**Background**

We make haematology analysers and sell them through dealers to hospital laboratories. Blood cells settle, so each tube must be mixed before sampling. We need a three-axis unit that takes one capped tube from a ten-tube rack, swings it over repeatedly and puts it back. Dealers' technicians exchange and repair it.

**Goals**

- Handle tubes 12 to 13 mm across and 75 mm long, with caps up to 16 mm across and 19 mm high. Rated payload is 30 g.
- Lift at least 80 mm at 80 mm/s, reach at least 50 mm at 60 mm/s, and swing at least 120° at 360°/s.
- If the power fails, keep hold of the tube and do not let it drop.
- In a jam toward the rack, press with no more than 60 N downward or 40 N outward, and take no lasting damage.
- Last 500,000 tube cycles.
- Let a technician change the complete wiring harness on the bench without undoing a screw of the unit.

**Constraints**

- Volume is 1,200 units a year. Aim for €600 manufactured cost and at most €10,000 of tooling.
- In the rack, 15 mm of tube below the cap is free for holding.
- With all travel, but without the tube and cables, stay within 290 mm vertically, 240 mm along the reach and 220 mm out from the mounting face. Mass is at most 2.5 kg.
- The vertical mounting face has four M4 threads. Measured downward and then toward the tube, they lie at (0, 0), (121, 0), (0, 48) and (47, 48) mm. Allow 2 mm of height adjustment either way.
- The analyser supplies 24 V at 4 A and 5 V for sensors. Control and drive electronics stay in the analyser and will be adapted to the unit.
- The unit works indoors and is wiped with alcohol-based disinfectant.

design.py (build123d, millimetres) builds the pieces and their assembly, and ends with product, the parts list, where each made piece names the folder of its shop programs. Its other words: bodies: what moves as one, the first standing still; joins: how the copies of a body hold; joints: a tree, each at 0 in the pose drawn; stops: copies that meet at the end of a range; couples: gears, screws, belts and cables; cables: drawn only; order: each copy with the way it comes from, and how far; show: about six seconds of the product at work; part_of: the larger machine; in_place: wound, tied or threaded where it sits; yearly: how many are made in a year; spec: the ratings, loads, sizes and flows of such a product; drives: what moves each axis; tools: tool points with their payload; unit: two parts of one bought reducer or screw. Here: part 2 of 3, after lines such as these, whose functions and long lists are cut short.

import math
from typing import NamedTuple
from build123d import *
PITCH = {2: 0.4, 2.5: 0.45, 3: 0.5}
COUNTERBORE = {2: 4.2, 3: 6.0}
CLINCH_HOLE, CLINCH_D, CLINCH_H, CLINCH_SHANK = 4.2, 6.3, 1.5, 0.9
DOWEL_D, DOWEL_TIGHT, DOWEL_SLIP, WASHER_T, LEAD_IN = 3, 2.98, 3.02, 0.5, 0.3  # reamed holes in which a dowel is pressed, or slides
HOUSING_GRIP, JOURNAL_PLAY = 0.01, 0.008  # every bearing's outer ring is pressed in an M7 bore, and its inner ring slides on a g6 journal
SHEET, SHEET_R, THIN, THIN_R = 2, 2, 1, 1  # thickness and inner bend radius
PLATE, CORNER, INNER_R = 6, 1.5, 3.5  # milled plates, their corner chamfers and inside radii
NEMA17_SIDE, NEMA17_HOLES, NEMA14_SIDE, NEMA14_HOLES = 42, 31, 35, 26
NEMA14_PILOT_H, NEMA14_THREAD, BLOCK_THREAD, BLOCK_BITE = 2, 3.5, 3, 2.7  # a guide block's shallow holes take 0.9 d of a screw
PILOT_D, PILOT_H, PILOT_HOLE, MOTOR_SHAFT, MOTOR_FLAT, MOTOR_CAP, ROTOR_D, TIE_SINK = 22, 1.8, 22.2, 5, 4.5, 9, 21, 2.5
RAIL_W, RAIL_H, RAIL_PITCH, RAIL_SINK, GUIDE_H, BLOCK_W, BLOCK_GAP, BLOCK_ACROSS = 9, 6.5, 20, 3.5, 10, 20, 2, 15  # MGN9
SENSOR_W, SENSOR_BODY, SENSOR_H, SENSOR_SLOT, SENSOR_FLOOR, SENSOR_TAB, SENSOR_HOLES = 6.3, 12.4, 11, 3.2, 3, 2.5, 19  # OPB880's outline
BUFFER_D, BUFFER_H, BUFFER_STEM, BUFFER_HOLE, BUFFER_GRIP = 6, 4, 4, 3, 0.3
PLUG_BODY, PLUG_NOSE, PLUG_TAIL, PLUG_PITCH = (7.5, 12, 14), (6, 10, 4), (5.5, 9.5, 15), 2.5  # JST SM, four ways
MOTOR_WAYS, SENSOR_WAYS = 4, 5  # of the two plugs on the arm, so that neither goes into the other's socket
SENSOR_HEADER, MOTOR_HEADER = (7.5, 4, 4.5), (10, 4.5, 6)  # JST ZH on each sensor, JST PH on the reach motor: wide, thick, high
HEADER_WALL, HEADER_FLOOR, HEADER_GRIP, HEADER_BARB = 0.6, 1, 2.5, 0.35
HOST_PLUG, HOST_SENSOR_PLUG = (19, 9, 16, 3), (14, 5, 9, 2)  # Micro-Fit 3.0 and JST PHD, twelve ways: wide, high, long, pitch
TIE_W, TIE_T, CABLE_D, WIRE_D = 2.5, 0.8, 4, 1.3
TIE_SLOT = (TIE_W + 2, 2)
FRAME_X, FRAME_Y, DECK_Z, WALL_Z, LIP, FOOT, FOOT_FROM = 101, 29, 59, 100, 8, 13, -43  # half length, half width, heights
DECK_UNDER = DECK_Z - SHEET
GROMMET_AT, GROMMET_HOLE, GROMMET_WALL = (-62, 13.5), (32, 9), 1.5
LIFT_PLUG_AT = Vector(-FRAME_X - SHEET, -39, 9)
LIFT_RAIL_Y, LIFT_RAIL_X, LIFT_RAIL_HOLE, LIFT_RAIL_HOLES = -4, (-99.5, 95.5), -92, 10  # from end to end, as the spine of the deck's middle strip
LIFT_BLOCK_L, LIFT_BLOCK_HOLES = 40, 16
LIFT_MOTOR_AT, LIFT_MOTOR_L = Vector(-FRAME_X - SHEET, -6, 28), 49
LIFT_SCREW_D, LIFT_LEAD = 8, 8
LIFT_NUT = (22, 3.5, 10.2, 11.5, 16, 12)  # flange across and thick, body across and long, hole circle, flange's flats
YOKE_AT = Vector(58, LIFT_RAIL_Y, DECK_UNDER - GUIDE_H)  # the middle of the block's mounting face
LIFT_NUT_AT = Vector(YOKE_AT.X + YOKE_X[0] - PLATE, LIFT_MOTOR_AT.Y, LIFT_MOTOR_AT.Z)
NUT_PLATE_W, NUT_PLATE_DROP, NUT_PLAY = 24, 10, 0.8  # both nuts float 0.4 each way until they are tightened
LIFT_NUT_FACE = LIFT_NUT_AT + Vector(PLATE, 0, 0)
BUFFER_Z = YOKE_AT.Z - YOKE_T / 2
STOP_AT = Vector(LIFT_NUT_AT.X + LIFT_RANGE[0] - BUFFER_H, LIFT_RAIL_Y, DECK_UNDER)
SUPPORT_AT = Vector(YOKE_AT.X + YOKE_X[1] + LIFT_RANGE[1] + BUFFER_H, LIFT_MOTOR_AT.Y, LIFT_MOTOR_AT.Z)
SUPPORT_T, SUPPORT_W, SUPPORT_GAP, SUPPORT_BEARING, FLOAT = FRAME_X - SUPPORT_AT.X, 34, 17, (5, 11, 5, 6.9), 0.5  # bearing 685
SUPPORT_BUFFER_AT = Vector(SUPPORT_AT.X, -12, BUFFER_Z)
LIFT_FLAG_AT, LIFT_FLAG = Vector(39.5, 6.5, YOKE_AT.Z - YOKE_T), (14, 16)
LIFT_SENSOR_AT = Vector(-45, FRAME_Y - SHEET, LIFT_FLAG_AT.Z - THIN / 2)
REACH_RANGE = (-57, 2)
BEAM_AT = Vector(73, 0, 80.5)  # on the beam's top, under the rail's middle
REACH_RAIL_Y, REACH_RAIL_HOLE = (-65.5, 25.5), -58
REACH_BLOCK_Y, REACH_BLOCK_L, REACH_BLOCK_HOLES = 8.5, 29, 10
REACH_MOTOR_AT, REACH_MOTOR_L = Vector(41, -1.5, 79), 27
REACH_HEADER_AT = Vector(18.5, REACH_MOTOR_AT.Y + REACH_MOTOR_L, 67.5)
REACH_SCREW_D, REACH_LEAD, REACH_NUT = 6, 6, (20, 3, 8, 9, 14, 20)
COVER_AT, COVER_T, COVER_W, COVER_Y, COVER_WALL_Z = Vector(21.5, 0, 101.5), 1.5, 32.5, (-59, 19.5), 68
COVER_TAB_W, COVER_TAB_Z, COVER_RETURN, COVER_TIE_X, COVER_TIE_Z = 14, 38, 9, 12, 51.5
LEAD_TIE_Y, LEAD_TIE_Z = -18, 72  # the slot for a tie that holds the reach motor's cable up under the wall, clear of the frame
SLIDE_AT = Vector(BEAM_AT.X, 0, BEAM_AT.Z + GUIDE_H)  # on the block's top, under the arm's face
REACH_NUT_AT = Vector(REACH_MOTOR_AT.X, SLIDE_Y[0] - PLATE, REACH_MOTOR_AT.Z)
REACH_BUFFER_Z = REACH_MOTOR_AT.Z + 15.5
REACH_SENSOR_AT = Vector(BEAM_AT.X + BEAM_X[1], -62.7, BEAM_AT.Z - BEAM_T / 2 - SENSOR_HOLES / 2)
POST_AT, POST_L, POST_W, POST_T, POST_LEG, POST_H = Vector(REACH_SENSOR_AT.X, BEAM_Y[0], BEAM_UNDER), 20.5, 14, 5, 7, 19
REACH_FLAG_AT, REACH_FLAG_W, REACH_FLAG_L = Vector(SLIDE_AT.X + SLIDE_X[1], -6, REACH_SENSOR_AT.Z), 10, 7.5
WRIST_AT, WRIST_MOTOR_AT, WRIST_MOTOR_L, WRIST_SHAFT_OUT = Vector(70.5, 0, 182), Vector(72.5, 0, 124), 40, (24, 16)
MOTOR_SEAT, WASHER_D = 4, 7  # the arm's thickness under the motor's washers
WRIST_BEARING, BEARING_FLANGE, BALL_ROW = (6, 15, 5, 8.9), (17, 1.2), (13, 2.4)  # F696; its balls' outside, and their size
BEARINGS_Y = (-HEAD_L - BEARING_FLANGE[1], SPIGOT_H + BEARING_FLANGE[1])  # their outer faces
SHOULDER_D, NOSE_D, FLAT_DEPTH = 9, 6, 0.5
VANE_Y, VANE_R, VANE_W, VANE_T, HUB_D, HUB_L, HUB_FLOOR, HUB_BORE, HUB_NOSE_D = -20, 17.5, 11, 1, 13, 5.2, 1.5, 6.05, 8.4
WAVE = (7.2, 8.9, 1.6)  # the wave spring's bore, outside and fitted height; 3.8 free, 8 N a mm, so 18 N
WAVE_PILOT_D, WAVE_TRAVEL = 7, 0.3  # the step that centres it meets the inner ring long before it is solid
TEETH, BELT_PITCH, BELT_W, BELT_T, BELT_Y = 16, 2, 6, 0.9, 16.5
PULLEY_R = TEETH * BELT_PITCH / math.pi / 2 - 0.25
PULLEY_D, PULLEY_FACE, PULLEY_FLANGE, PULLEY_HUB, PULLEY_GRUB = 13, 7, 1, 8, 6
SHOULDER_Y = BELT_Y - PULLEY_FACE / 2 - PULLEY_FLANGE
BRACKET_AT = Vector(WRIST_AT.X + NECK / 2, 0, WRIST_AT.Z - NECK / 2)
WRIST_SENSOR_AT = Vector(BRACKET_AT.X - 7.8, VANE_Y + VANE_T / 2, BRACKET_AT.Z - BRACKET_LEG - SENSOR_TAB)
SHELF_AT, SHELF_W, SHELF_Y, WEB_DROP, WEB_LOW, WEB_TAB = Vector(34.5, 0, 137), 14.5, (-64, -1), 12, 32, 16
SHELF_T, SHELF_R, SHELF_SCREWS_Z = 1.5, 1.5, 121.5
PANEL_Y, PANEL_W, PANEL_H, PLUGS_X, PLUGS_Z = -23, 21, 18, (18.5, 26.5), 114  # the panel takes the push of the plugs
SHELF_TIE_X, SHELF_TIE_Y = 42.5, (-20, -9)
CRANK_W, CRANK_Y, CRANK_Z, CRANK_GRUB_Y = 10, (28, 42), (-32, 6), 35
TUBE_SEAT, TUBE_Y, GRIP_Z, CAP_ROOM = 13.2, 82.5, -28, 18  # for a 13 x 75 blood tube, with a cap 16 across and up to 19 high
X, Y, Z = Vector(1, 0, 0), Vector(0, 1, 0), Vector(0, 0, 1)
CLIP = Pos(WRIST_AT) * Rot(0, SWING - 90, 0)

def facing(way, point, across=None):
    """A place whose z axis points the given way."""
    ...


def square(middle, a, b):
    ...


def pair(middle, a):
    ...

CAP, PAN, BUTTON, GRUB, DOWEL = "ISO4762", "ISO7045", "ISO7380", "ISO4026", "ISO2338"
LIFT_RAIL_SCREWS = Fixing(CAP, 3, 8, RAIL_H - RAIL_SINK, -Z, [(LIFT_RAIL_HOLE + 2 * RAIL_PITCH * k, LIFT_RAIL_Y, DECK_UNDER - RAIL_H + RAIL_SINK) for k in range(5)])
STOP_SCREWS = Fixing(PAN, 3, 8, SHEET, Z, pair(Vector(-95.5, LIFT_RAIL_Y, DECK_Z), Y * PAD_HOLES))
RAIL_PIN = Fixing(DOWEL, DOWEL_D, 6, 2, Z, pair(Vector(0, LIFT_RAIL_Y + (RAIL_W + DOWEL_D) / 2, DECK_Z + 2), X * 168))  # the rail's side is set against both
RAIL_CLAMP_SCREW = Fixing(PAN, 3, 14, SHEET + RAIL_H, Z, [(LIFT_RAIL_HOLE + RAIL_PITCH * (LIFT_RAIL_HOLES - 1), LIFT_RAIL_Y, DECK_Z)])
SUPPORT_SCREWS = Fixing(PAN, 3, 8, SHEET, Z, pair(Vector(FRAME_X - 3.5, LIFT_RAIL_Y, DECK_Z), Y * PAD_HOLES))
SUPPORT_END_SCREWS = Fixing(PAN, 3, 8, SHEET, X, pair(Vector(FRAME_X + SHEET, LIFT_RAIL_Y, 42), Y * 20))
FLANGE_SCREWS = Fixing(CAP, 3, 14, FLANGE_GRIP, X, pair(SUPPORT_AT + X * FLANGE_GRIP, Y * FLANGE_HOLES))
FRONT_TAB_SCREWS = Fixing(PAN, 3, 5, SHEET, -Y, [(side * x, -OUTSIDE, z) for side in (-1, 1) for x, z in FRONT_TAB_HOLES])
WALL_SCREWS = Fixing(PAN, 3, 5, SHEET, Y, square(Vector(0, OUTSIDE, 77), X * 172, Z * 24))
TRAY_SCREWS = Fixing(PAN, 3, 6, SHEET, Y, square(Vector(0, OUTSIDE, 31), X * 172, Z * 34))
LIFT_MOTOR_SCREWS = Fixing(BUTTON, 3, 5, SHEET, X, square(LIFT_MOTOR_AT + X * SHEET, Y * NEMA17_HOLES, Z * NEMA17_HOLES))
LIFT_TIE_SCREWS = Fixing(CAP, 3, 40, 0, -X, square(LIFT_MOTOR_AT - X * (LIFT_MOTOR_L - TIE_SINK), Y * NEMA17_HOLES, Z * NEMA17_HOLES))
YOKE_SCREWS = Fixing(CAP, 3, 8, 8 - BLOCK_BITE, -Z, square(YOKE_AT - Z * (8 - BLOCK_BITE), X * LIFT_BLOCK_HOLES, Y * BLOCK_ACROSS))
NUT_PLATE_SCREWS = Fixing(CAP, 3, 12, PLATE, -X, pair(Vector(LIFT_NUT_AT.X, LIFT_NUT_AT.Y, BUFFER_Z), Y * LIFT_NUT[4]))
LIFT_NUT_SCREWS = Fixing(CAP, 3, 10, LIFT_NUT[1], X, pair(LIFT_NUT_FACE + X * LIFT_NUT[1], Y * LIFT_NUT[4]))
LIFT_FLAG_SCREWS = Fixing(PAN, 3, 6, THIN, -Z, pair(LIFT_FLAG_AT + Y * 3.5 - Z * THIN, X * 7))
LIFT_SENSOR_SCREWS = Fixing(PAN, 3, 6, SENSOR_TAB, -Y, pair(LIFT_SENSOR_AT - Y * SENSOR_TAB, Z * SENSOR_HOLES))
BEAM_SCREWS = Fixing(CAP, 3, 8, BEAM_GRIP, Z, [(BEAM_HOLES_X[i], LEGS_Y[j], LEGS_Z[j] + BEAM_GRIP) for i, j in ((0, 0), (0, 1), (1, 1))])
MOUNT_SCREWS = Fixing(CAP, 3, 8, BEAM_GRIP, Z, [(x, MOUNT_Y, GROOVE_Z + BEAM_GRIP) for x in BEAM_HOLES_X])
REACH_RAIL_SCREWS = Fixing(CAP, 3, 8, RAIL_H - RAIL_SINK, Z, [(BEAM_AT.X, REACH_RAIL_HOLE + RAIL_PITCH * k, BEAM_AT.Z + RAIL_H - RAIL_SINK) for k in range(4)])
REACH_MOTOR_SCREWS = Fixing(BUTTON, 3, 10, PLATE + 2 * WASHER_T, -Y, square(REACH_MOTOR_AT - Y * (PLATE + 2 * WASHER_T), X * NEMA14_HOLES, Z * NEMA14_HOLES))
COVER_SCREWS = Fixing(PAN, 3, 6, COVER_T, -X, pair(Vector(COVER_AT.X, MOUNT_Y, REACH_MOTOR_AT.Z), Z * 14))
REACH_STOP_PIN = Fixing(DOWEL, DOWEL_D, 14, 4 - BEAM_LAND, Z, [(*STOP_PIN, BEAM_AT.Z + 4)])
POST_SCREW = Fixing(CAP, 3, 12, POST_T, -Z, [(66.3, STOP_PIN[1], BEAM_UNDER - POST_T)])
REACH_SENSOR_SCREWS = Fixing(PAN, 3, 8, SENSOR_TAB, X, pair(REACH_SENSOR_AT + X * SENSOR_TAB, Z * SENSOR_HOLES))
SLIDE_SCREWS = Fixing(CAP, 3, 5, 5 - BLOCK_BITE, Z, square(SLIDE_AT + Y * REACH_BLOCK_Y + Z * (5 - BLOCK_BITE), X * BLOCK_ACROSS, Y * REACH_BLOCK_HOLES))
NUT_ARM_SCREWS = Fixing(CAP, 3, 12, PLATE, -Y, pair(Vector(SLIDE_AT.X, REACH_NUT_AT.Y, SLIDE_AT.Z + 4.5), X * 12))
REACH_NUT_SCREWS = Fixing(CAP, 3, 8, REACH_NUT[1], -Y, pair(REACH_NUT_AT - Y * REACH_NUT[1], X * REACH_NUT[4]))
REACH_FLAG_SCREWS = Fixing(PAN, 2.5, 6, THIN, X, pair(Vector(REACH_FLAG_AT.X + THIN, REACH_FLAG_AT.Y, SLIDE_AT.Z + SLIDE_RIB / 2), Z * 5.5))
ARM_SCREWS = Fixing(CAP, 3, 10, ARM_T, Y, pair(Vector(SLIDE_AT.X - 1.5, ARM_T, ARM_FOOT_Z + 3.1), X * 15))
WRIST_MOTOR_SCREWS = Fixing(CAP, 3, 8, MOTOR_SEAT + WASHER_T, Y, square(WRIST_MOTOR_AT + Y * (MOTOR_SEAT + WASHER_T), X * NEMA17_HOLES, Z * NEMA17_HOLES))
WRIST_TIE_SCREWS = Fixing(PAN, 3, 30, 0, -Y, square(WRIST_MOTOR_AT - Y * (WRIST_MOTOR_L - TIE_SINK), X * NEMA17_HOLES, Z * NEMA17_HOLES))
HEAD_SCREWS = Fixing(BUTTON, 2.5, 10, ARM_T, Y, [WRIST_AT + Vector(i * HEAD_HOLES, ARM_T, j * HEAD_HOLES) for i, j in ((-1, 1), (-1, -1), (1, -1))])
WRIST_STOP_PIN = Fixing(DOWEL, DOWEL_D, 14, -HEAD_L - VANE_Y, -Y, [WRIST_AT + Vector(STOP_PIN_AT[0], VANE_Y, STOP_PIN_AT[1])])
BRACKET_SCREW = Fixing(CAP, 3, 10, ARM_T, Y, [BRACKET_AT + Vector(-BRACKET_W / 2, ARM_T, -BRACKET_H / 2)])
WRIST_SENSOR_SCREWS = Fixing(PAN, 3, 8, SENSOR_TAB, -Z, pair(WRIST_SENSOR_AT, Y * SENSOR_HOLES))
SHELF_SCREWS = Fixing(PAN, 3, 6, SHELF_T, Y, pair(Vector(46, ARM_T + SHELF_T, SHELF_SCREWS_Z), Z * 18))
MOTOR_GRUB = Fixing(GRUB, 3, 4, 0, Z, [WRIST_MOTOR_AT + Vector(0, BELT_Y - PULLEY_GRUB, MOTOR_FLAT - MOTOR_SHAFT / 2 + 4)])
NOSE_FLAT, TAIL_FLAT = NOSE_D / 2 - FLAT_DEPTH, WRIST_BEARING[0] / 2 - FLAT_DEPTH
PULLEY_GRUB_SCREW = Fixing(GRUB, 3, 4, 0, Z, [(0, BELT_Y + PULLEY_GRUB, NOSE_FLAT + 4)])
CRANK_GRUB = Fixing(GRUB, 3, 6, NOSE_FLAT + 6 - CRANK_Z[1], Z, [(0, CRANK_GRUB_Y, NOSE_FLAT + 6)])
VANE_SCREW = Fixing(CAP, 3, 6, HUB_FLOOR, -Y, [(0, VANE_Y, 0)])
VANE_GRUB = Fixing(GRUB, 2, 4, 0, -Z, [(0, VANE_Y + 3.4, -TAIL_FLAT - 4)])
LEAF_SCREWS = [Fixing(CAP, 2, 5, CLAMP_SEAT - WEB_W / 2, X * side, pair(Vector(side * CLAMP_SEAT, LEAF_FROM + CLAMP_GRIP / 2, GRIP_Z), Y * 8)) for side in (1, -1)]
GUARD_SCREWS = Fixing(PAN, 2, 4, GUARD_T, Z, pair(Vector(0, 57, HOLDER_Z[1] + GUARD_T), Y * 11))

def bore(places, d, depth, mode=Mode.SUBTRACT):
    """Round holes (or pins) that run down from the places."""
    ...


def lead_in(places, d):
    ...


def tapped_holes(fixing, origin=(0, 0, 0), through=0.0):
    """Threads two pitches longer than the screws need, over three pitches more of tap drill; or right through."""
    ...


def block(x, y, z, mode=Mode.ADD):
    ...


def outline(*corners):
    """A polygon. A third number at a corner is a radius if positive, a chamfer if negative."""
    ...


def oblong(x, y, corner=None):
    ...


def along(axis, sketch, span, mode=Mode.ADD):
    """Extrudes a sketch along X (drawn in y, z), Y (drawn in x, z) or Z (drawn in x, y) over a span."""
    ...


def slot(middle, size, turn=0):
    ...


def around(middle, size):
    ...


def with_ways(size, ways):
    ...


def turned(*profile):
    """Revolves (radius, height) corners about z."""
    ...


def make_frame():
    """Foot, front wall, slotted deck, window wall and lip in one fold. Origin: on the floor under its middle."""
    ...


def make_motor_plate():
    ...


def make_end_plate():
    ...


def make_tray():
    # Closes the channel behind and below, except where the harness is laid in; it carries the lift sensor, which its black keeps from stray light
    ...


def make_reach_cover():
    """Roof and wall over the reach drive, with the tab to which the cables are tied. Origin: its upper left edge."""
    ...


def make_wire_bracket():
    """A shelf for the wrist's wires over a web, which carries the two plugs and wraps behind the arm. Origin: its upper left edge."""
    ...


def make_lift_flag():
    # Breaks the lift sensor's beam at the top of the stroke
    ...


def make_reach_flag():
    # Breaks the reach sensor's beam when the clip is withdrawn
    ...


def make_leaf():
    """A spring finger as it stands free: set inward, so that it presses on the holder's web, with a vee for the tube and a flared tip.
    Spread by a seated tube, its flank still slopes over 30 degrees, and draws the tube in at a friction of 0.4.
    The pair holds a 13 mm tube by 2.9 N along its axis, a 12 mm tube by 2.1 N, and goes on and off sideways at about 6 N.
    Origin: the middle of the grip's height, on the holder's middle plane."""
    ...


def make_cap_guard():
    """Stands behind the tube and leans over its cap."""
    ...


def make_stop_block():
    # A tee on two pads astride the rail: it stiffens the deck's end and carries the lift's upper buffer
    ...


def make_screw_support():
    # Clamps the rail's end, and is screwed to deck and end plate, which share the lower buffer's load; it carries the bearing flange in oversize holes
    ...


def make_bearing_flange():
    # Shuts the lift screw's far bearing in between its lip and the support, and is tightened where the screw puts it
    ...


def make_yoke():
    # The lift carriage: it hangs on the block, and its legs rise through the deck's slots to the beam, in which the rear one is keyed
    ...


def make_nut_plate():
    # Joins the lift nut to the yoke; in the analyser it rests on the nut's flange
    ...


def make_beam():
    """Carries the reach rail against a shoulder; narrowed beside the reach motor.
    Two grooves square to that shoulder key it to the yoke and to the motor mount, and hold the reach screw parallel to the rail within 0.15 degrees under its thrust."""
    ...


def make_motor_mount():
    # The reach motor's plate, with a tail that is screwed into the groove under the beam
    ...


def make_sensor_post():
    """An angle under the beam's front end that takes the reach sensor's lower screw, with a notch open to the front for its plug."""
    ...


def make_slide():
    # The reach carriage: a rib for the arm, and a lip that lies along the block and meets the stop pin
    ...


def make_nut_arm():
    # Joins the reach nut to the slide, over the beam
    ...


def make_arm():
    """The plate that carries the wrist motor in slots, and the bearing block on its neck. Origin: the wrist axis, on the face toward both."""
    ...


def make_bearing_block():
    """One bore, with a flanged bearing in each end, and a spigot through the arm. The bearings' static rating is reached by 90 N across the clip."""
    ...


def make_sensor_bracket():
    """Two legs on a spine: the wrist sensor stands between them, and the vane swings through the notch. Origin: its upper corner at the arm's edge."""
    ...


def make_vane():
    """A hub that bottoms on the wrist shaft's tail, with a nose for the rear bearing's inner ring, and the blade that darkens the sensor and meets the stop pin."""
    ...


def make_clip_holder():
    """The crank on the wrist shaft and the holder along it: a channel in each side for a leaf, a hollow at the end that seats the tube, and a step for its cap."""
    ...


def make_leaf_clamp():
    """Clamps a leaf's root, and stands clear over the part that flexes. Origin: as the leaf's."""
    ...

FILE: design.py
# ---------------------------------------------------------------- turned pieces
SHAFT_Y, SHAFT_FIT, CENTRE_D, ROOT_R = (VANE_Y + HUB_FLOOR, CRANK_Y[1] - 1), 0.02, 2, 0.5
SHAFT_FLATS = ((-TAIL_FLAT, SHAFT_Y[0], VANE_Y + HUB_L), (NOSE_FLAT, BELT_Y + PULLEY_GRUB - 3, SHAFT_Y[1]))
WAVE_PILOT_Y = (BEARINGS_Y[1] + WAVE_TRAVEL, BEARINGS_Y[1] + WAVE[2])


def make_wrist_shaft():
    """A tail that slides in both bearings and takes the vane, a step and a shoulder for the wave spring, and a nose for the pulley and the crank."""
    (tail, nose), (step, face) = SHAFT_Y, WAVE_PILOT_Y
    seat, pilot, shoulder, tip = (WRIST_BEARING[0] - JOURNAL_PLAY) / 2, WAVE_PILOT_D / 2, SHOULDER_D / 2, (NOSE_D - SHAFT_FIT) / 2
    centre = (CENTRE_D / 2, nose), (0, nose - CENTRE_D / 2 / math.tan(math.radians(30)))
    half = outline((0, tail), (seat, tail, -LEAD_IN), (seat, step), (pilot, step), (pilot, face), (shoulder, face), (shoulder, SHOULDER_Y),
                   (tip, SHOULDER_Y, ROOT_R), (tip, nose, -LEAD_IN), *centre)
    with BuildPart() as shaft:
        revolve(half, Axis.Y)
        for height, start, end in SHAFT_FLATS:
            block(around(0, SHOULDER_D), (start, end), (height, math.copysign(shoulder, height)), Mode.SUBTRACT)
        tapped_holes(VANE_SCREW)
    return shaft.part


# ---------------------------------------------------------------- bought pieces
HEADS = {CAP: {2: (3.8, 2, 1.5), 3: (5.5, 3, 2.5)}, PAN: {2: (4, 1.6, 2.2), 2.5: (5, 2.1, 2.8), 3: (5.6, 2.4, 3.2)}, BUTTON: {2.5: (4.7, 1.4, 1.5), 3: (5.7, 1.65, 2)}}


def ring(inner, outer, length):
    with BuildPart() as part:
        turned((inner / 2, 0), (outer / 2, 0), (outer / 2, length), (inner / 2, length))
    return part.part


def make_fastener(fixing):
    r, length, tip = fixing.d / 2, fixing.length, -0.12 * fixing.d
    with BuildPart() as part:
        if fixing.standard == DOWEL:
            turned((0, 0), (r, 0, -LEAD_IN), (r, length, -LEAD_IN), (0, length))
        elif fixing.standard == GRUB:
            turned((0, 0), (r, 0), (r, -length, tip), (0, -length))
            along(Z, hexagon(r), (-r, 0), Mode.SUBTRACT)
        else:
            head, high, drive = HEADS[fixing.standard][fixing.d]
            edge = -0.1 * fixing.d if fixing.standard == CAP else 0.6 * high if fixing.standard == PAN else 0.9 * high
            turned((0, high), (head / 2, high, edge), (head / 2, 0), (r, 0), (r, -length, tip), (0, -length))
            if fixing.standard == PAN:
                for a, b in ((drive, drive / 5), (drive / 5, drive)):
                    block(around(0, a), around(0, b), (0.4 * high, high), Mode.SUBTRACT)
            else:
                along(Z, hexagon(drive), (0.4 * high, high), Mode.SUBTRACT)
    return part.part


def hexagon(across):
    with BuildSketch() as sketch:
        RegularPolygon(across / 2, 6, major_radius=False)
    return sketch.sketch


def make_clinch_nut():
    with BuildPart() as nut:
        turned((1.5, -CLINCH_SHANK), (CLINCH_HOLE / 2, -CLINCH_SHANK), (CLINCH_HOLE / 2, 0), (CLINCH_D / 2, 0), (CLINCH_D / 2, CLINCH_H), (1.5, CLINCH_H))
    return nut.part


def header(size):
    """A socket that stands on z = 0, with a window for its plug's barb."""
    w, t, high = size
    with BuildPart() as socket:
        block(around(0, w), around(0, t), (0, high))
        block(around(0, w - 2 * HEADER_WALL), around(0, t - 2 * HEADER_WALL), (HEADER_FLOOR, high), Mode.SUBTRACT)
        block(around(0, w / 2), (0, t / 2), (HEADER_FLOOR, HEADER_FLOOR + 1.55), Mode.SUBTRACT)
    return socket.part


def make_header_plug(size):
    """The plug in such a socket, about the same origin: its barb lies on one side, and so keys it."""
    w, t, high = size
    side = t / 2 - HEADER_WALL - 0.05
    with BuildPart() as plug:
        block(around(0, w - 2 * HEADER_WALL - 0.1), around(0, 2 * side), (HEADER_FLOOR + 0.1, high))
        along(Z, oblong(around(0, w), around(0, t), -LEAD_IN), (high, high + HEADER_GRIP))
        along(X, outline((side, HEADER_FLOOR + 0.2), (side + 0.05 + HEADER_BARB, HEADER_FLOOR + 1.5), (side, HEADER_FLOOR + 1.5)), around(0, w / 2 - 0.4))
    return plug.part


def make_stepper(side, holes, length, outlet, tied=True, pilot=PILOT_H, socket=None):
    """A stepper's case: two end caps round the stator stack. Origin: the mounting face, with the shaft along +z; the leads leave by the outlet, or by a socket on it."""
    cap, corners = MOTOR_CAP * side / NEMA17_SIDE, square(Vector(0, 0, 0), X * holes, Y * holes)
    with BuildPart() as case:
        for span, corner in (((-cap, 0), 4.5), ((cap - length, -cap), 6), ((-length, cap - length), 4.5)):
            along(Z, oblong(around(0, side), around(0, side), -corner if tied else corner - 1.5), span)
        bore([Pos(0, 0, pilot)], PILOT_D, pilot, Mode.ADD)
        block(*outlet)
        if socket:
            add(socket)
        bore([Pos(0, 0, -cap)], ROTOR_D + 0.4, length - 2 * cap)
        bore([Pos(0, 0, pilot)], MOTOR_SHAFT + 0.05, length + pilot)
        bore([Pos(0, 0, 1 - length)], 9, 1)
        bore([Pos(p) for p in corners], 3, length if tied else NEMA14_THREAD)
        if tied:
            bore([Pos(p - Z * (length - TIE_SINK)) for p in corners], 6, TIE_SINK)
    return case.part


def make_rotor(side, length, rear, front):
    """A stepper's rotor; front: (diameter, to) for each step of the shaft or lead screw."""
    cap, r = MOTOR_CAP * side / NEMA17_SIDE + 0.05, MOTOR_SHAFT / 2
    steps, z = [], PILOT_H + 0.5
    for d, to in front:
        steps += [(d / 2, z), (d / 2, to)] if d != MOTOR_SHAFT or steps else [(r, to)]
        z = to
    neck = [(r, PILOT_H + 0.5)] if front[0][0] != MOTOR_SHAFT else []
    with BuildPart() as rotor:
        turned((0, -length - rear), (r, -length - rear, -LEAD_IN), (r, cap - length), (ROTOR_D / 2, cap - length), (ROTOR_D / 2, -cap), (r, -cap), *neck, *steps[:-1], (*steps[-1], -LEAD_IN), (0, z))
        if not neck:
            block(around(0, MOTOR_SHAFT), (r - MOTOR_FLAT, -r), (z - 15, z), Mode.SUBTRACT)
    return rotor.part


def make_lead_nut(screw, flange, thick, body, length, holes, flats):
    """Origin: the flange's bearing face, with the body along +z."""
    with BuildPart() as nut:
        turned((screw / 2 + 0.02, -thick), (flange / 2, -thick), (flange / 2, 0), (body / 2, 0), (body / 2, length, -LEAD_IN), (screw / 2 + 0.02, length))
        if flats < flange:
            block(around(0, flange), around(0, flats), (-thick, length), Mode.INTERSECT)
        bore([Pos(p) for p in pair(Vector(0, 0, 0), X * holes)], 3 + NUT_PLAY, thick)
    return nut.part


def rail_section(play=0.0):
    w, h, race = RAIL_W / 2 + play, RAIL_H + play, RAIL_H - 2.3
    side = [(w, 0), (w, race - 1 + play), (w - 0.8, race - 0.3 + play), (w - 0.8, race + 0.3 - play), (w, race + 1 - play), (w, h - 0.4), (w - 0.4, h)]
    return outline(*side, *[(-y, z) for y, z in side[::-1]])


def make_rail(span, first, count):
    """An MGN9 rail along x, standing on z = 0."""
    with BuildPart() as rail:
        along(X, rail_section(), span)
        holes = [Pos(first + RAIL_PITCH * k, 0, RAIL_H) for k in range(count)]
        bore(holes, 3.5, RAIL_H)
        bore(holes, COUNTERBORE[3], RAIL_SINK)
    return rail.part


def make_guide_block(length, holes):
    """An MGN9 block with its end caps and wipers, on a rail that stands on z = 0."""
    with BuildPart() as guide:
        block(around(0, length - 10), around(0, BLOCK_W), (BLOCK_GAP, GUIDE_H))
        along(X, oblong(around(0, BLOCK_W - 0.6), (BLOCK_GAP, GUIDE_H - 0.4), -0.6), around(0, length))
        along(X, rail_section(0.03), around(0, length), Mode.SUBTRACT)
        bore([Pos(p) for p in square(Z * GUIDE_H, X * holes, Y * BLOCK_ACROSS)], 3, BLOCK_THREAD)
    return guide.part


def make_bearing(d, outer, width, race, inner):
    return ring(d, race, width) if inner else ring(race + 0.1, outer, width)


def ball_row(play):
    """The corners of the room that a wrist bearing's balls sweep, from the inner ring outward and back."""
    # The balls and their cage are drawn as one ring
    (_, _, width, race), (across, ball) = WRIST_BEARING, BALL_ROW
    (low, high), top = around(width / 2, ball + 2 * play), across / 2 + play
    return (race / 2 + play, low), (top, low, ball / 3 + play), (top, high, ball / 3 + play), (race / 2 + play, high)


def make_inner_ring():
    """A wrist bearing's inner ring with its balls, about the same origin as the outer ring."""
    d, _, width, race = WRIST_BEARING
    with BuildPart() as part:
        turned((d / 2, 0), (race / 2, 0), *ball_row(0), (race / 2, width), (d / 2, width))
    return part.part


def make_flanged_ring():
    """A wrist bearing's outer ring, with its shields set back. Origin: the outer face of its flange, with the ring along +z."""
    (_, outer, width, race), (across, thick), back, play = WRIST_BEARING, BEARING_FLANGE, 0.2, 0.03
    inside, shield = race / 2 + play, outer / 2 - 0.9
    with BuildPart() as part:
        turned((inside, back), (shield, back), (shield, 0), (across / 2, 0), (across / 2, thick), (outer / 2, thick), (outer / 2, width, -back),
               (shield, width), (shield, width - back), (inside, width - back), *ball_row(play)[::-1])
    return part.part


def make_pulley(shaft):
    """A flanged 2GT pulley along z, about the middle of its teeth, with the hub on +z and its set screw toward +x."""
    half = PULLEY_FACE / 2
    with BuildPart() as pulley:
        bore([Pos(0, 0, half)], 2 * PULLEY_R, PULLEY_FACE, Mode.ADD)
        bore([Pos(0, 0, half) * p for p in PolarLocations(PULLEY_R - 0.15, TEETH).local_locations], 1.15, PULLEY_FACE)
        bore([Pos(0, 0, -half)], PULLEY_D, PULLEY_FLANGE, Mode.ADD)
        turned((0, half), (PULLEY_D / 2, half), (PULLEY_D / 2, half + PULLEY_HUB, -0.5), (0, half + PULLEY_HUB))
        bore([Pos(0, 0, half + PULLEY_HUB)], shaft, PULLEY_HUB + PULLEY_FACE + PULLEY_FLANGE)
        lead_in([facing(-Z, (0, 0, -half - PULLEY_FLANGE))], shaft + 0.4)
        bore([facing(X, (PULLEY_D / 2, 0, PULLEY_GRUB))], 3, PULLEY_D / 2)
    return pulley.part


def make_belt():
    """The wrist's belt, about the wrist axis; its back lies on the pulleys."""
    # The teeth, which lie in the pulleys' grooves, are left out
    motor = WRIST_MOTOR_AT - WRIST_AT
    with BuildSketch() as loop:
        SlotCenterPoint((motor.X / 2, motor.Z / 2), (0, 0), 2 * (PULLEY_R + BELT_T))
        SlotCenterPoint((motor.X / 2, motor.Z / 2), (0, 0), 2 * PULLEY_R, mode=Mode.SUBTRACT)
    with BuildPart() as belt:
        along(Y, loop.sketch, around(0, BELT_W))
    return belt.part


def make_sensor():
    """A slotted optical switch on z = 0, with its towers up, its tabs along x, and its socket below."""
    with BuildPart() as sensor:
        along(Z, slot((0, 0), (SENSOR_HOLES + SENSOR_W - 0.6, SENSOR_W - 0.6)), (0, SENSOR_TAB))
        along(Z, oblong(around(0, SENSOR_BODY), around(0, SENSOR_W), 0.5), (0, SENSOR_H))
        block(around(0, SENSOR_SLOT), around(0, SENSOR_W), (SENSOR_FLOOR, SENSOR_H), Mode.SUBTRACT)
        bore([Pos(p) for p in pair(Z * SENSOR_TAB, X * SENSOR_HOLES)], 3.2, SENSOR_TAB)
        add(SENSOR_SOCKET * header(SENSOR_HEADER))
    return sensor.part


def make_buffer():
    stem = (BUFFER_HOLE + BUFFER_GRIP) / 2
    with BuildPart() as buffer:
        turned((0, -BUFFER_STEM), (stem, -BUFFER_STEM, -2 * LEAD_IN), (stem, 0), (BUFFER_D / 2, 0), (BUFFER_D / 2, BUFFER_H, 1), (0, BUFFER_H))
    return buffer.part


def make_grommet():
    """An oval grommet about the middle of its sheet."""
    long, high = GROMMET_HOLE
    with BuildPart() as grommet:
        along(Y, slot((0, 0), (long + 3, high + 3)), around(0, SHEET + 2.4))
        along(Y, slot((0, 0), (long + 4, high + 4)), around(0, SHEET), Mode.SUBTRACT)
        along(Y, slot((0, 0), GROMMET_HOLE), around(0, SHEET))
        along(Y, slot((0, 0), (long - 2 * GROMMET_WALL, high - 2 * GROMMET_WALL)), around(0, SHEET + 2.4), Mode.SUBTRACT)
    return grommet.part


def make_socket(panel, ways):
    """A panel socket: its body bears on z = 0, its nose passes the panel, and two barbs catch behind it."""
    (w, h, length), (nose_w, nose_h, nose) = with_ways(PLUG_BODY, ways), with_ways(PLUG_NOSE, ways)
    with BuildPart() as socket:
        along(Z, oblong(around(0, w), around(0, h), -0.6), (-length, 0))
        block(around(0, nose_w), around(0, nose_h), (0, nose))
        for way in (-1, 1):
            along(X, outline((way * nose_h / 2, panel + 0.05), (way * (nose_h / 2 + 0.55), panel + 0.05), (way * nose_h / 2, nose)), around(0, 3))
        block(around(0, nose_w - 2), around(0, nose_h - 2), (-6, nose), Mode.SUBTRACT)
        block(around(0, 3.5), (h / 2 - 0.8, h / 2), (-length, -6), Mode.SUBTRACT)
    return socket.part


def make_plug(ways):
    """The keyed plug that latches in the socket, about the same origin."""
    (w, h, length), (nose_w, nose_h, nose) = with_ways(PLUG_TAIL, ways), with_ways(PLUG_NOSE, ways)
    with BuildPart() as plug:
        along(Z, oblong(around(0, w), around(0, h), -0.5), (nose, nose + length))
        block(around(0, nose_w - 2.1), around(0, nose_h - 2.1), (-5.5, nose))
        along(X, outline((h / 2, nose + 1), (h / 2 + 1.2, nose + 1), (h / 2 + 2, nose + 12), (h / 2 + 1, nose + 12), (h / 2, nose + 7)), around(0, 3.5))
    return plug.part


def make_host_plug(w, h, length, pitch):
    # Lies on the floor with its cables' end at x = 0
    with BuildPart() as plug:
        along(X, oblong(around(0, w), (0, h), -0.6), (-length / 2, 0))
        for y in range(6):
            for z in around(h / 2, pitch):
                block((-length, -length / 2), around(pitch * (y - 2.5), pitch - 0.5), around(z, pitch - 0.5))
        block((-length + 2, -2), around(0, 3.5), (h, h + pitch / 2))
    return plug.part


def make_tie(w, h, r):
    """A cable tie drawn round w x h (in y, z), with its head on top."""
    with BuildPart() as tie:
        along(X, oblong(around(0, w + 2 * TIE_T), around(0, h + 2 * TIE_T), r + TIE_T), around(0, TIE_W))
        along(Z, oblong(around(0, 4.6), around(0, 4.8), 0.6), (h / 2, h / 2 + 3.5))
        along(X, oblong(around(0, w), around(0, h), r), around(0, TIE_W), Mode.SUBTRACT)
    return tie.part


def make_marker():
    """A shrunk sleeve over the end of a cable's jacket, which bears its number."""
    return ring(CABLE_D, MARKER_D, MARKER_L)


# ---------------------------------------------------------------- where the bought pieces go
LIFT_MOTOR = facing(X, LIFT_MOTOR_AT)
REACH_MOTOR = facing(-Y, REACH_MOTOR_AT)
WRIST_MOTOR = facing(Y, WRIST_MOTOR_AT)
LIFT_RAIL = facing(-Z, (0, LIFT_RAIL_Y, DECK_UNDER))
REACH_RAIL = facing(Z, BEAM_AT, Y)
LIFT_SCREW_END = SUPPORT_AT.X - SUPPORT_BEARING[2] - FLOAT - LIFT_MOTOR_AT.X
REACH_SCREW_END = REACH_MOTOR_AT.Y - (REACH_NUT_AT.Y - REACH_NUT[1] + REACH_RANGE[0])
WRIST_PLUG, WRIST_SENSOR_PLUG = (facing(-Y, (x, PANEL_Y, PLUGS_Z)) for x in PLUGS_X)
SENSORS, SENSOR_SOCKET = (facing(-Y, LIFT_SENSOR_AT, Z), facing(X, REACH_SENSOR_AT, Z), facing(Z, WRIST_SENSOR_AT, Y)), Rot(180, 0, 0)
REACH_SOCKET = facing(-Y, REACH_HEADER_AT, Z)
LIFT_PLUG = facing(X, LIFT_PLUG_AT, Z)
HOST_PLUGS = (Vector(10, 62, 0), Vector(40, 52.5, 0))  # motors, sensors
COIL_TIE, COIL_R = Vector(8, 165, 13), 4.2
SHELF_TIE_H, COVER_TIE_W, COVER_TIE_H = SHELF_T + 3.4, COVER_T + 2 * CABLE_D + 0.2, COVER_TIE_Z - COVER_TAB_Z - 1
COVER_TIE = Vector(COVER_TIE_X, COVER_Y[0] + COVER_T / 2, COVER_TAB_Z + COVER_TIE_H / 2)
LEAD_AT = Vector(COVER_AT.X + COVER_T / 2, LEAD_TIE_Y, COVER_WALL_Z - CABLE_D / 2)
LEAD_TIE_H = LEAD_TIE_Z - TIE_SLOT[1] / 2 - COVER_WALL_Z + CABLE_D
RELIEF_TIES = pair(Vector(GROMMET_AT[0] - 2, 0, GROMMET_AT[1] - 1), Y * 45)  # their heads can't pass the grommets
MARKER_D, MARKER_L = 5.5, 18
MARKERS = [("arm", Vector(19, -46, 113.5), Vector(1, -12, -1.5)), ("arm", Vector(28.5, -56, 112.5), Vector(3, -13, -2)), ("frame", Vector(-128, -33, 24), Vector(25, -14, 0))]


def fasteners(fixing, on=Location()):
    part = make_fastener(fixing)
    return [on * place * part for place in fixing.places(down=fixing.length if fixing.standard == DOWEL else 0)]


def clinch_nuts(fixing):
    nut = make_clinch_nut()
    return [place * Rot(180, 0, 0) * nut for place in fixing.places(down=fixing.grip + SHEET)]


if __name__ == "__main__":
    leaf, clamp, sensor, buffer, grommet, marker = make_leaf(), make_leaf_clamp(), make_sensor(), make_buffer(), make_grommet(), make_marker()
    inner_ring, outer_ring, washer = make_inner_ring(), make_flanged_ring(), ring(3.2, WASHER_D, WASHER_T)
    plug, sensor_plug = make_plug(MOTOR_WAYS), make_header_plug(SENSOR_HEADER)
    wrist_bearings = [facing(way, WRIST_AT + Y * y) for way, y in zip((Y, -Y), BEARINGS_Y)]
    lift_case = make_stepper(NEMA17_SIDE, NEMA17_HOLES, LIFT_MOTOR_L, ((-23, -21), (-14, -6), (-48, -42)))
    reach_case = make_stepper(NEMA14_SIDE, NEMA14_HOLES, REACH_MOTOR_L, ((-20.5, -15), (-15, -6.5), (-REACH_MOTOR_L, -21)), tied=False, pilot=NEMA14_PILOT_H,
                              socket=REACH_MOTOR.inverse() * REACH_SOCKET * header(MOTOR_HEADER))
    wrist_case = make_stepper(NEMA17_SIDE, NEMA17_HOLES, WRIST_MOTOR_L, ((-4, 4), (-22.5, -21), (-36, -32)))
    assembly = Compound(children=[
        Location() * make_frame(),  # Frame-1
        Pos(-FRAME_X, 0, 0) * make_motor_plate(),  # Motor plate-1
        Pos(FRAME_X, 0, 0) * make_end_plate(),  # End plate-1
        Location() * make_tray(),  # Tray-1
        Pos(STOP_AT) * make_stop_block(),  # Stop block-1
        Pos(SUPPORT_AT) * make_screw_support(),  # Screw support-1
        Pos(SUPPORT_AT) * make_bearing_flange(),  # Bearing flange-1
        LIFT_RAIL * make_rail(LIFT_RAIL_X, LIFT_RAIL_HOLE, LIFT_RAIL_HOLES),  # Lift rail-1
        LIFT_RAIL * Pos(YOKE_AT.X, 0, 0) * make_guide_block(LIFT_BLOCK_L, LIFT_BLOCK_HOLES),  # Lift block-1
        LIFT_MOTOR * lift_case,  # Lift motor-1
        LIFT_MOTOR * make_rotor(NEMA17_SIDE, LIFT_MOTOR_L, -0.5, [(LIFT_SCREW_D, LIFT_SCREW_END - 1.5), (6.5, LIFT_SCREW_END), (SUPPORT_BEARING[0] - JOURNAL_PLAY, LIFT_SCREW_END + 6.5)]),  # Lift screw-1
        facing(-X, LIFT_NUT_FACE) * make_lead_nut(LIFT_SCREW_D, *LIFT_NUT),  # Lift nut-1
        facing(-X, SUPPORT_AT) * make_bearing(*SUPPORT_BEARING, True),  # Support bearing inner-1
        facing(-X, SUPPORT_AT) * make_bearing(*SUPPORT_BEARING, False),  # Support bearing outer-1
        Pos(YOKE_AT) * make_yoke(),  # Yoke-1
        Pos(LIFT_NUT_AT) * make_nut_plate(),  # Nut plate-1
        Pos(LIFT_FLAG_AT) * make_lift_flag(),  # Lift flag-1
        Pos(BEAM_AT) * make_beam(),  # Beam-1
        Pos(REACH_MOTOR_AT) * make_motor_mount(),  # Motor mount-1
        Pos(POST_AT) * make_sensor_post(),  # Sensor post-1
        Pos(COVER_AT) * make_reach_cover(),  # Reach cover-1
        REACH_RAIL * make_rail(REACH_RAIL_Y, REACH_RAIL_HOLE, 5),  # Reach rail-1
        REACH_RAIL * Pos(REACH_BLOCK_Y, 0, 0) * make_guide_block(REACH_BLOCK_L, REACH_BLOCK_HOLES),  # Reach block-1
        REACH_MOTOR * reach_case,  # Reach motor-1
        REACH_MOTOR * make_rotor(NEMA14_SIDE, REACH_MOTOR_L, -0.5, [(REACH_SCREW_D, REACH_SCREW_END)]),  # Reach screw-1
        facing(Y, REACH_NUT_AT) * make_lead_nut(REACH_SCREW_D, *REACH_NUT),  # Reach nut-1
        Pos(SLIDE_AT) * make_slide(),  # Slide-1
        Pos(REACH_NUT_AT) * make_nut_arm(),  # Nut arm-1
        Pos(REACH_FLAG_AT) * make_reach_flag(),  # Reach flag-1
        Pos(WRIST_AT) * make_arm(),  # Arm-1
        Pos(WRIST_AT) * make_bearing_block(),  # Bearing block-1
        Pos(BRACKET_AT) * make_sensor_bracket(),  # Sensor bracket-1
        Pos(SHELF_AT) * make_wire_bracket(),  # Wire bracket-1
        WRIST_MOTOR * wrist_case,  # Wrist motor-1
        WRIST_MOTOR * make_rotor(NEMA17_SIDE, WRIST_MOTOR_L, WRIST_SHAFT_OUT[1], [(MOTOR_SHAFT, WRIST_SHAFT_OUT[0])]),  # Wrist rotor-1
        facing(-Y, WRIST_MOTOR_AT + Y * BELT_Y, Z) * make_pulley(MOTOR_SHAFT),  # Pulley-1
        CLIP * facing(Y, Y * BELT_Y, Z) * make_pulley(NOSE_D),  # Wrist pulley-1
        Pos(WRIST_AT + Y * BELT_Y) * make_belt(),  # Belt-1
        *[place * inner_ring for place in wrist_bearings],  # Wrist bearing inner
        *[place * outer_ring for place in wrist_bearings],  # Wrist bearing outer
        facing(Y, WRIST_AT + Y * BEARINGS_Y[1]) * ring(*WAVE),  # Wave washer-1
        CLIP * make_wrist_shaft(),  # Wrist shaft-1
        CLIP * make_vane(),  # Vane-1
        CLIP * make_clip_holder(),  # Clip holder-1
        *[CLIP * Pos(0, 0, GRIP_Z) * Rot(0, turn, 0) * leaf for turn in (0, 180)],  # Leaf
        *[CLIP * Pos(0, 0, GRIP_Z) * Rot(0, turn, 0) * clamp for turn in (0, 180)],  # Leaf clamp
        CLIP * make_cap_guard(),  # Cap guard-1
        *[place * sensor for place in SENSORS],  # Home sensor
        *[place * SENSOR_SOCKET * sensor_plug for place in SENSORS],  # Sensor plug
        REACH_SOCKET * make_header_plug(MOTOR_HEADER),  # Reach motor plug-1
        facing(X, (STOP_AT.X, LIFT_MOTOR_AT.Y, BUFFER_Z)) * buffer,  # Buffer-1
        facing(-X, SUPPORT_BUFFER_AT) * buffer,  # Buffer-2
        facing(-Y, (REACH_MOTOR_AT.X, REACH_MOTOR_AT.Y - PLATE, REACH_BUFFER_Z)) * buffer,  # Buffer-3
        *[Pos(GROMMET_AT[0], side * (FRAME_Y - SHEET / 2), GROMMET_AT[1]) * grommet for side in (-1, 1)],  # Grommet
        WRIST_PLUG * make_socket(SHELF_T, MOTOR_WAYS),  # Wrist socket-1
        LIFT_PLUG * make_socket(SHEET, MOTOR_WAYS),  # Lift socket-1
        *[place * plug for place in (WRIST_PLUG, LIFT_PLUG)],  # Plug
        WRIST_SENSOR_PLUG * make_socket(SHELF_T, SENSOR_WAYS),  # Wrist sensor socket-1
        WRIST_SENSOR_PLUG * make_plug(SENSOR_WAYS),  # Wrist sensor plug-1
        Pos(HOST_PLUGS[0]) * make_host_plug(*HOST_PLUG),  # Host plug-1
        Pos(HOST_PLUGS[1]) * make_host_plug(*HOST_SENSOR_PLUG),  # Host sensor plug-1
        Pos(SHELF_TIE_X, sum(SHELF_TIE_Y) / 2, SHELF_AT.Z - SHELF_T + SHELF_TIE_H / 2) * make_tie(SHELF_TIE_Y[1] - SHELF_TIE_Y[0] - TIE_T, SHELF_TIE_H, 1.2),  # Wire tie-1
        Pos(COVER_TIE) * Rot(180, 0, 0) * make_tie(COVER_TIE_W, COVER_TIE_H, 1.5),  # Loop tie-1
        facing(-X, LEAD_AT + Z * ((LEAD_TIE_H - CABLE_D) / 2)) * make_tie(LEAD_TIE_H, CABLE_D + 0.2, 1.2),  # Lead tie-1
        Pos(COIL_TIE) * make_tie(2 * COIL_R + CABLE_D + 0.2, 2 * COIL_R + CABLE_D + 0.2, COIL_R + CABLE_D / 2),  # Coil tie-1

        *[Pos(point) * Rot(180, 0, 90) * make_tie(4 * CABLE_D, CABLE_D, CABLE_D / 2 - 0.1) for point in RELIEF_TIES],  # Relief tie
        *[Plane(point, z_dir=way).location * marker for _, point, way in MARKERS],  # Marker sleeve
        *clinch_nuts(TRAY_SCREWS) + clinch_nuts(LIFT_SENSOR_SCREWS),  # Clinch nut
        *[place * washer for place in WRIST_MOTOR_SCREWS.places(down=WASHER_T)],  # Washer
        *[place * washer for place in REACH_MOTOR_SCREWS.places(down=2 * WASHER_T)],  # Reach motor washer
        *[place * washer for place in REACH_MOTOR_SCREWS.places(down=WASHER_T)],  # Lock washer
        *fasteners(FLANGE_SCREWS),  # Flange screw
        *fasteners(LIFT_RAIL_SCREWS),  # Lift rail screw
        *fasteners(STOP_SCREWS),  # Stop block screw
        *fasteners(RAIL_PIN),  # Rail pin
        *fasteners(RAIL_CLAMP_SCREW),  # Rail clamp screw
        *fasteners(SUPPORT_SCREWS),  # Support screw
        *fasteners(SUPPORT_END_SCREWS),  # Support end screw
        *fasteners(FRONT_TAB_SCREWS),  # Front tab screw
        *fasteners(WALL_SCREWS),  # Wall screw
        *fasteners(TRAY_SCREWS),  # Tray screw
        *fasteners(LIFT_MOTOR_SCREWS),  # Lift motor screw
        *fasteners(LIFT_TIE_SCREWS),  # Lift motor tie screw
        *fasteners(LIFT_SENSOR_SCREWS),  # Lift sensor screw
        *fasteners(YOKE_SCREWS),  # Yoke screw
        *fasteners(NUT_PLATE_SCREWS),  # Nut plate screw
        *fasteners(LIFT_NUT_SCREWS),  # Lift nut screw
        *fasteners(LIFT_FLAG_SCREWS),  # Lift flag screw
        *fasteners(BEAM_SCREWS),  # Beam screw
        *fasteners(MOUNT_SCREWS),  # Mount screw
        *fasteners(REACH_RAIL_SCREWS),  # Reach rail screw
        *fasteners(REACH_MOTOR_SCREWS),  # Reach motor screw
        *fasteners(COVER_SCREWS),  # Cover screw
        *fasteners(REACH_STOP_PIN),  # Reach stop pin
        *fasteners(POST_SCREW),  # Post screw
        *fasteners(REACH_SENSOR_SCREWS),  # Reach sensor screw
        *fasteners(SLIDE_SCREWS),  # Slide screw
        *fasteners(NUT_ARM_SCREWS),  # Nut arm screw
        *fasteners(REACH_NUT_SCREWS),  # Reach nut screw
        *fasteners(REACH_FLAG_SCREWS),  # Reach flag screw
        *fasteners(ARM_SCREWS),  # Arm screw
        *fasteners(WRIST_MOTOR_SCREWS),  # Wrist motor screw
        *fasteners(WRIST_TIE_SCREWS),  # Wrist motor tie screw
        *fasteners(HEAD_SCREWS),  # Bearing block screw
        *fasteners(WRIST_STOP_PIN),  # Wrist stop pin
        *fasteners(BRACKET_SCREW),  # Bracket screw
        *fasteners(WRIST_SENSOR_SCREWS),  # Wrist sensor screw
        *fasteners(SHELF_SCREWS),  # Wire bracket screw
        *fasteners(MOTOR_GRUB) + fasteners(PULLEY_GRUB_SCREW, CLIP),  # Pulley set screw
        *fasteners(CRANK_GRUB, CLIP),  # Crank set screw
        *fasteners(VANE_SCREW, CLIP),  # Vane screw
        *fasteners(VANE_GRUB, CLIP),  # Vane set screw
        *fasteners(LEAF_SCREWS[0], CLIP) + fasteners(LEAF_SCREWS[1], CLIP),  # Leaf screw
        *fasteners(GUARD_SCREWS, CLIP),  # Guard screw
    ])


# ---------------------------------------------------------------- cables
def route(*stops):
    """Stops (body, point) or (body, point, direction); a stop without a direction takes it from its neighbours."""
    points = [Vector(stop[1]) for stop in stops]
    steps = [(b - a).normalized() for a, b in zip(points, points[1:])]
    ways = [Vector(stop[2]) if len(stop) > 2 else a + b for stop, a, b in zip(stops, steps[:1] + steps, steps + steps[-1:])]
    return [(stop[0], point, way.normalized()) for stop, point, way in zip(stops, points, ways)]


def on(body, *stops):
    return [(body, *stop) if isinstance(stop, list) else (body, stop) for stop in stops]


def cable(finish, *stops, d=CABLE_D):
    return {"d": d, "finish": finish, "through": [[body, [round(v, 2) for v in point], [round(v, 3) for v in way]] for body, point, way in route(*stops)]}


def wires(colours, *stops, twist=0):
    """Four wires side by side along one way, turning by twist degrees from stop to stop."""
    middle, side, frames = route(*stops), Vector(1, 1, 1), []
    for _, _, way in middle:
        side = (side - way * side.dot(way)).normalized()
        frames.append((side, way.cross(side)))
    turns = [[math.radians(90 * n + twist * k) for k in range(len(middle))] for n in range(4)]
    return [cable(f"{colour} plastic", *[(body, point + (u * math.cos(a) + v * math.sin(a)) * 0.72 * WIRE_D, way) for (body, point, way), (u, v), a in zip(middle, frames, angles)], d=WIRE_D)
            for colour, angles in zip(colours, turns)]


def through_frame(lane):
    """Under the lift screw, from the front grommet to the rear one; it passes both aslant, and a tie behind each takes the pull."""
    x, z = GROMMET_AT[0] + (lane - 1.5) * (CABLE_D + 0.8), GROMMET_AT[1]
    tied = [[tie + X * ((lane - 1.5) * CABLE_D), Y] for tie in RELIEF_TIES]
    return on("frame", [(x + 1.5, -FRAME_Y - 2, z), (-0.5, 0.87, 0)], *tied, [(x + 1.5, FRAME_Y + 2, z), (0.5, 0.87, 0)])


def coil(strand, host):
    """One of six strands round the coil behind the frame, through its tie, to its place on a host plug."""
    turn = math.radians(60 * strand + 30)
    out, up = COIL_R * math.cos(turn), COIL_R * math.sin(turn)
    rise = [(-34 - 1.5 * out, 64 + out, 9 + up), (-27 - 2.2 * out, 108, 9 + up), (-19 - 1.6 * out, 146 + out, 11 + up), [COIL_TIE + Vector(0, out, up), X]]
    lane = (strand % 3 - 1) * (CABLE_D + 0.6)
    if host == 0:
        fall = [(36 + 1.3 * out, 143 + out, 12 + up), (62 + 1.4 * lane, 112, 9), (66 + lane, 84 - lane / 2, 6), (42, HOST_PLUGS[0].Y + 7 - lane, 4)]
    else:
        fall = [(40, 165 + 1.6 * lane, 6), (76 + lane, 162 + 2 * lane, 4), (104 + 1.4 * lane, 130, 3), (104 + lane, 84, 3), (76, HOST_PLUGS[1].Y + 3 - lane, 4)]
    return on("frame", *rise, *fall, [HOST_PLUGS[host] + Vector(0, -lane, (HOST_PLUG, HOST_SENSOR_PLUG)[host][1] / 2), -X])


def at_tie(front, upper):
    """Where a cable lies against the cover's tab, under the tie, on its way toward the frame."""
    point = Vector(COVER_TIE_X, COVER_TIE.Y + (-1 if front else 1) * (COVER_T + CABLE_D) / 2, COVER_TAB_Z + 3 + upper * (CABLE_D + 0.2))
    before = [point + Vector(10, 0, -3)] if front else []
    return on("carriage", *before, [point - X * 2, -X])


def marker_ends(number):
    body, point, way = MARKERS[number]
    return on(body, [point, way], [point + way.normalized() * MARKER_L, way])


MOTOR_WIRES, SENSOR_WIRES, BLACK = ("red", "dark green", "yellow", "white"), ("dark green", "yellow", "pale green", "dark grey"), "black rubber"
SOCKET_Y, PLUG_Y, TIE_Z = PANEL_Y + PLUG_BODY[2], PANEL_Y - PLUG_NOSE[2] - PLUG_TAIL[2], SHELF_AT.Z + 1.65
SENSOR_LEAD, MOTOR_LEAD, REACH_JACKET = SENSOR_HEADER[2] + HEADER_GRIP, MOTOR_HEADER[2] + HEADER_GRIP, [(61, -60, 62.5), (-1, 0.5, -0.5)]
# Supply: the analyser's fused driver board gives 24 V, 4 A to three microstepping drivers, and 5 V, 0.1 A to the sensors.
# Its cover switch and a missed home edge cut all three drivers; the unit has no brake, encoder, fan or stop button.
#   Lift motor   2 A a phase    4 x 24 AWG   Host plug-1, ways 1 to 4, to the socket in the motor plate
#   Reach motor  0.5 A a phase  4 x 26 AWG   Host plug-1, ways 5 to 8, by the pale cable to the motor's own socket
#   Wrist motor  0.5 A a phase  4 x 24 AWG   Host plug-1, ways 9 to 12, to the four-way socket on the wire bracket
#   Lift, reach and wrist sensors: 20 mA lamp and transistor, 4 x 26 AWG each, from the board's three home inputs by Host sensor plug-1
#   to each sensor's own socket, the wrist's by way of the five-way socket on the wire bracket. No motor plug fits a sensor's socket.
# Toward the rack the drivers run at a reduced current, so that a jam only loses steps and stays within the static rating of bearings and guides:
#   the lift goes down at 0.4 A, and stalls at 50 N with the carriage's weight; the reach goes out at 0.2 A, and stalls at 34 N.
# The lift rises at 0.4 A too, so that a snag on the way up stalls it at 31 N.
# The four cables that flex with the axes are of the high-flex kind, with strands of 0.05.
# The loops are cut longer than their spans at the stops: by 10 mm or more for the lift, by 30 mm for the reach.
cables = [
    *wires(("black", "dark brown", "dark red", "dark grey"), *on("frame", [(-148, -29, 18), -Y], (-154, -35, 13), (-162, -31, 7), (-163, -24, 4), (-156, -22, 3), (-148, -29, 4), (-141, -31, 13)), *marker_ends(2),
           *on("frame", (-96, -48, 23), (-80, -44, 20), (-75, -40, 13), [LIFT_PLUG_AT + X * (PLUG_NOSE[2] + PLUG_TAIL[2]), -X])),
    cable(BLACK, *on("frame", [LIFT_PLUG_AT - X * PLUG_BODY[2], -X], [(-133, -23, 3), Y], [(-133, 22, 3), Y], (-104, 48, 3), (-66, 51, 3)), *coil(5, 0)),
    cable("ivory plastic", *on("carriage", [REACH_HEADER_AT - Y * MOTOR_LEAD, -Y], [(20.3, -5, 66), (0.15, -1, 0)], [LEAD_AT, -Y],
                               [(26.5, -35, 62.5), (0.3, -0.85, -0.45)], [(25, -51.5, 50), (-0.6, -0.55, -0.6)]), *at_tie(False, 1),
          *on("frame", (-10, -49, 30), (-29, -44, 12), (-52, -43, 8)), *through_frame(1), *coil(0, 0)),
    *wires(("red", "dark red", "orange", "dark grey"), *on("carriage", [REACH_SENSOR_AT - X * SENSOR_LEAD, -X], REACH_JACKET)),
    cable(BLACK, *on("carriage", REACH_JACKET, [(41, -54, 49), (-0.85, 0, -0.5)]), *at_tie(False, 0),
          *on("frame", (-10, -55, 27), (-33, -56, 11), (-57, -50, 9)), *through_frame(0), *coil(4, 1)),
    cable(BLACK, *on("frame", [LIFT_SENSOR_AT + Y * SENSOR_LEAD, Y], (-43, 48, 33)), *coil(2, 1)),
    *wires(MOTOR_WIRES, *on("arm", [(72.5, -34, 146.5), Z], (76, -30, 151.5), (77.5, -24, 150), (71, -20.5, 147.2), (62, -19, 147.5), (54, -18.5, 146), [(SHELF_TIE_X + 2, -16.3, TIE_Z), -X],
                            [(35, -16.3, TIE_Z), -X], (26, -14, 132), (21, -3, 121), [(PLUGS_X[0], SOCKET_Y, PLUGS_Z), -Y]), twist=70),
    *wires(SENSOR_WIRES, *on("arm", [WRIST_SENSOR_AT - Z * SENSOR_LEAD, -Z], (70, -15.5, 149.8), (63, -11.5, 150.5), (55, -12, 148), [(SHELF_TIE_X + 2, -12.7, TIE_Z), -X], [(35, -12.7, TIE_Z), -X],
                             (28, -9, 134), (27, -2, 122), [(PLUGS_X[1], SOCKET_Y, PLUGS_Z), -Y])),
    *wires(MOTOR_WIRES, ("arm", (PLUGS_X[0], PLUG_Y, PLUGS_Z), -Y), *marker_ends(0)),
    *wires(("#c8505a", "#4f8f88", "dark green", "pale grey"), ("arm", (PLUGS_X[1], PLUG_Y, PLUGS_Z), -Y), *marker_ends(1)),
    cable(BLACK, marker_ends(0)[1], *on("arm", (26, -76, 99), (30, -77, 76), (42, -67, 54), (46, -62, 38), (35, -60, 33)), *at_tie(True, 1),
          *on("frame", (-14, -59, 55), (-35, -52, 46), (-46, -43, 24)), *through_frame(3), *coil(1, 0)),
    cable(BLACK, marker_ends(1)[1], *on("arm", (32, -81, 98), (33, -83, 76), (47, -71, 53), (51, -62, 35), (36, -60, 28)), *at_tie(True, 0),
          *on("frame", (-15, -58, 50), (-36, -53, 39), (-50, -45, 20)), *through_frame(2), *coil(3, 1)),
]


# ---------------------------------------------------------------- the product
def copies(name, count):
    return [f"{name}-{k + 1}" for k in range(count)]


def made(folder, material, finish, **more):
    return {"folder": folder, "material": material, "finish": finish, **more}


def bought(name, finish, material, grams, threads=(), **more):
    holes = [{"male": False, "d": 3, "pitch": PITCH[3], "from": list(start), "to": list(start + run)} for start, run in threads]
    return {"bought": name, "finish": finish, "material": material, "grams": grams, **({"threads": holes} if holes else {}), **more}


def tapped_square(z, a, b, depth):
    return [(p, -Z * depth) for p in square(Z * z, X * a, Y * b)]


FASTENERS = {
    "Lift rail screw": LIFT_RAIL_SCREWS, "Stop block screw": STOP_SCREWS, "Rail pin": RAIL_PIN, "Rail clamp screw": RAIL_CLAMP_SCREW,
    "Support screw": SUPPORT_SCREWS, "Support end screw": SUPPORT_END_SCREWS, "Flange screw": FLANGE_SCREWS,
    "Front tab screw": FRONT_TAB_SCREWS, "Wall screw": WALL_SCREWS, "Tray screw": TRAY_SCREWS, "Lift motor screw": LIFT_MOTOR_SCREWS,
    "Lift motor tie screw": LIFT_TIE_SCREWS, "Lift sensor screw": LIFT_SENSOR_SCREWS, "Yoke screw": YOKE_SCREWS, "Nut plate screw": NUT_PLATE_SCREWS,
    "Lift nut screw": LIFT_NUT_SCREWS, "Lift flag screw": LIFT_FLAG_SCREWS, "Beam screw": BEAM_SCREWS, "Mount screw": MOUNT_SCREWS,
    "Reach rail screw": REACH_RAIL_SCREWS, "Reach motor screw": REACH_MOTOR_SCREWS, "Cover screw": COVER_SCREWS, "Reach stop pin": REACH_STOP_PIN,
    "Post screw": POST_SCREW, "Reach sensor screw": REACH_SENSOR_SCREWS, "Slide screw": SLIDE_SCREWS, "Nut arm screw": NUT_ARM_SCREWS,
    "Reach nut screw": REACH_NUT_SCREWS, "Reach flag screw": REACH_FLAG_SCREWS, "Arm screw": ARM_SCREWS, "Wrist motor screw": WRIST_MOTOR_SCREWS,
    "Wrist motor tie screw": WRIST_TIE_SCREWS, "Bearing block screw": HEAD_SCREWS, "Wrist stop pin": WRIST_STOP_PIN, "Bracket screw": BRACKET_SCREW,
    "Wrist sensor screw": WRIST_SENSOR_SCREWS, "Wire bracket screw": SHELF_SCREWS, "Pulley set screw": MOTOR_GRUB, "Crank set screw": CRANK_GRUB,
    "Vane screw": VANE_SCREW, "Vane set screw": VANE_GRUB, "Leaf screw": LEAF_SCREWS[0], "Guard screw": GUARD_SCREWS,
}
BLACK_SCREWS = ("Crank set screw", "Vane set screw", "Leaf screw")


def every(*names):
    return [copy for name in names for copy in copies(name, len(FASTENERS[name].seats))]


def put(names, way, travel=30, **more):
    return {"put": [names] if isinstance(names, str) else names, "from": list(way), "travel": travel, **more}


def drive_in(name):
    return put(every(name), FASTENERS[name].way, FASTENERS[name].length + 4)


def clip_way(way):
    return (CLIP * Pos(way)).position - WRIST_AT


BLOCK_ALLOY, SHEET_ALLOY, FRAME_STEEL, SHAFT_STEEL = "aluminium 6061-T6", "aluminium 5052-H32", "mild steel S235", "stainless steel 420"
STAINLESS, SPRING_STRIP = "stainless steel 304", "stainless spring steel 301"
SATIN, BRIGHT, BLACK_ANODISED = "aluminium", "stainless steel", "black anodised"
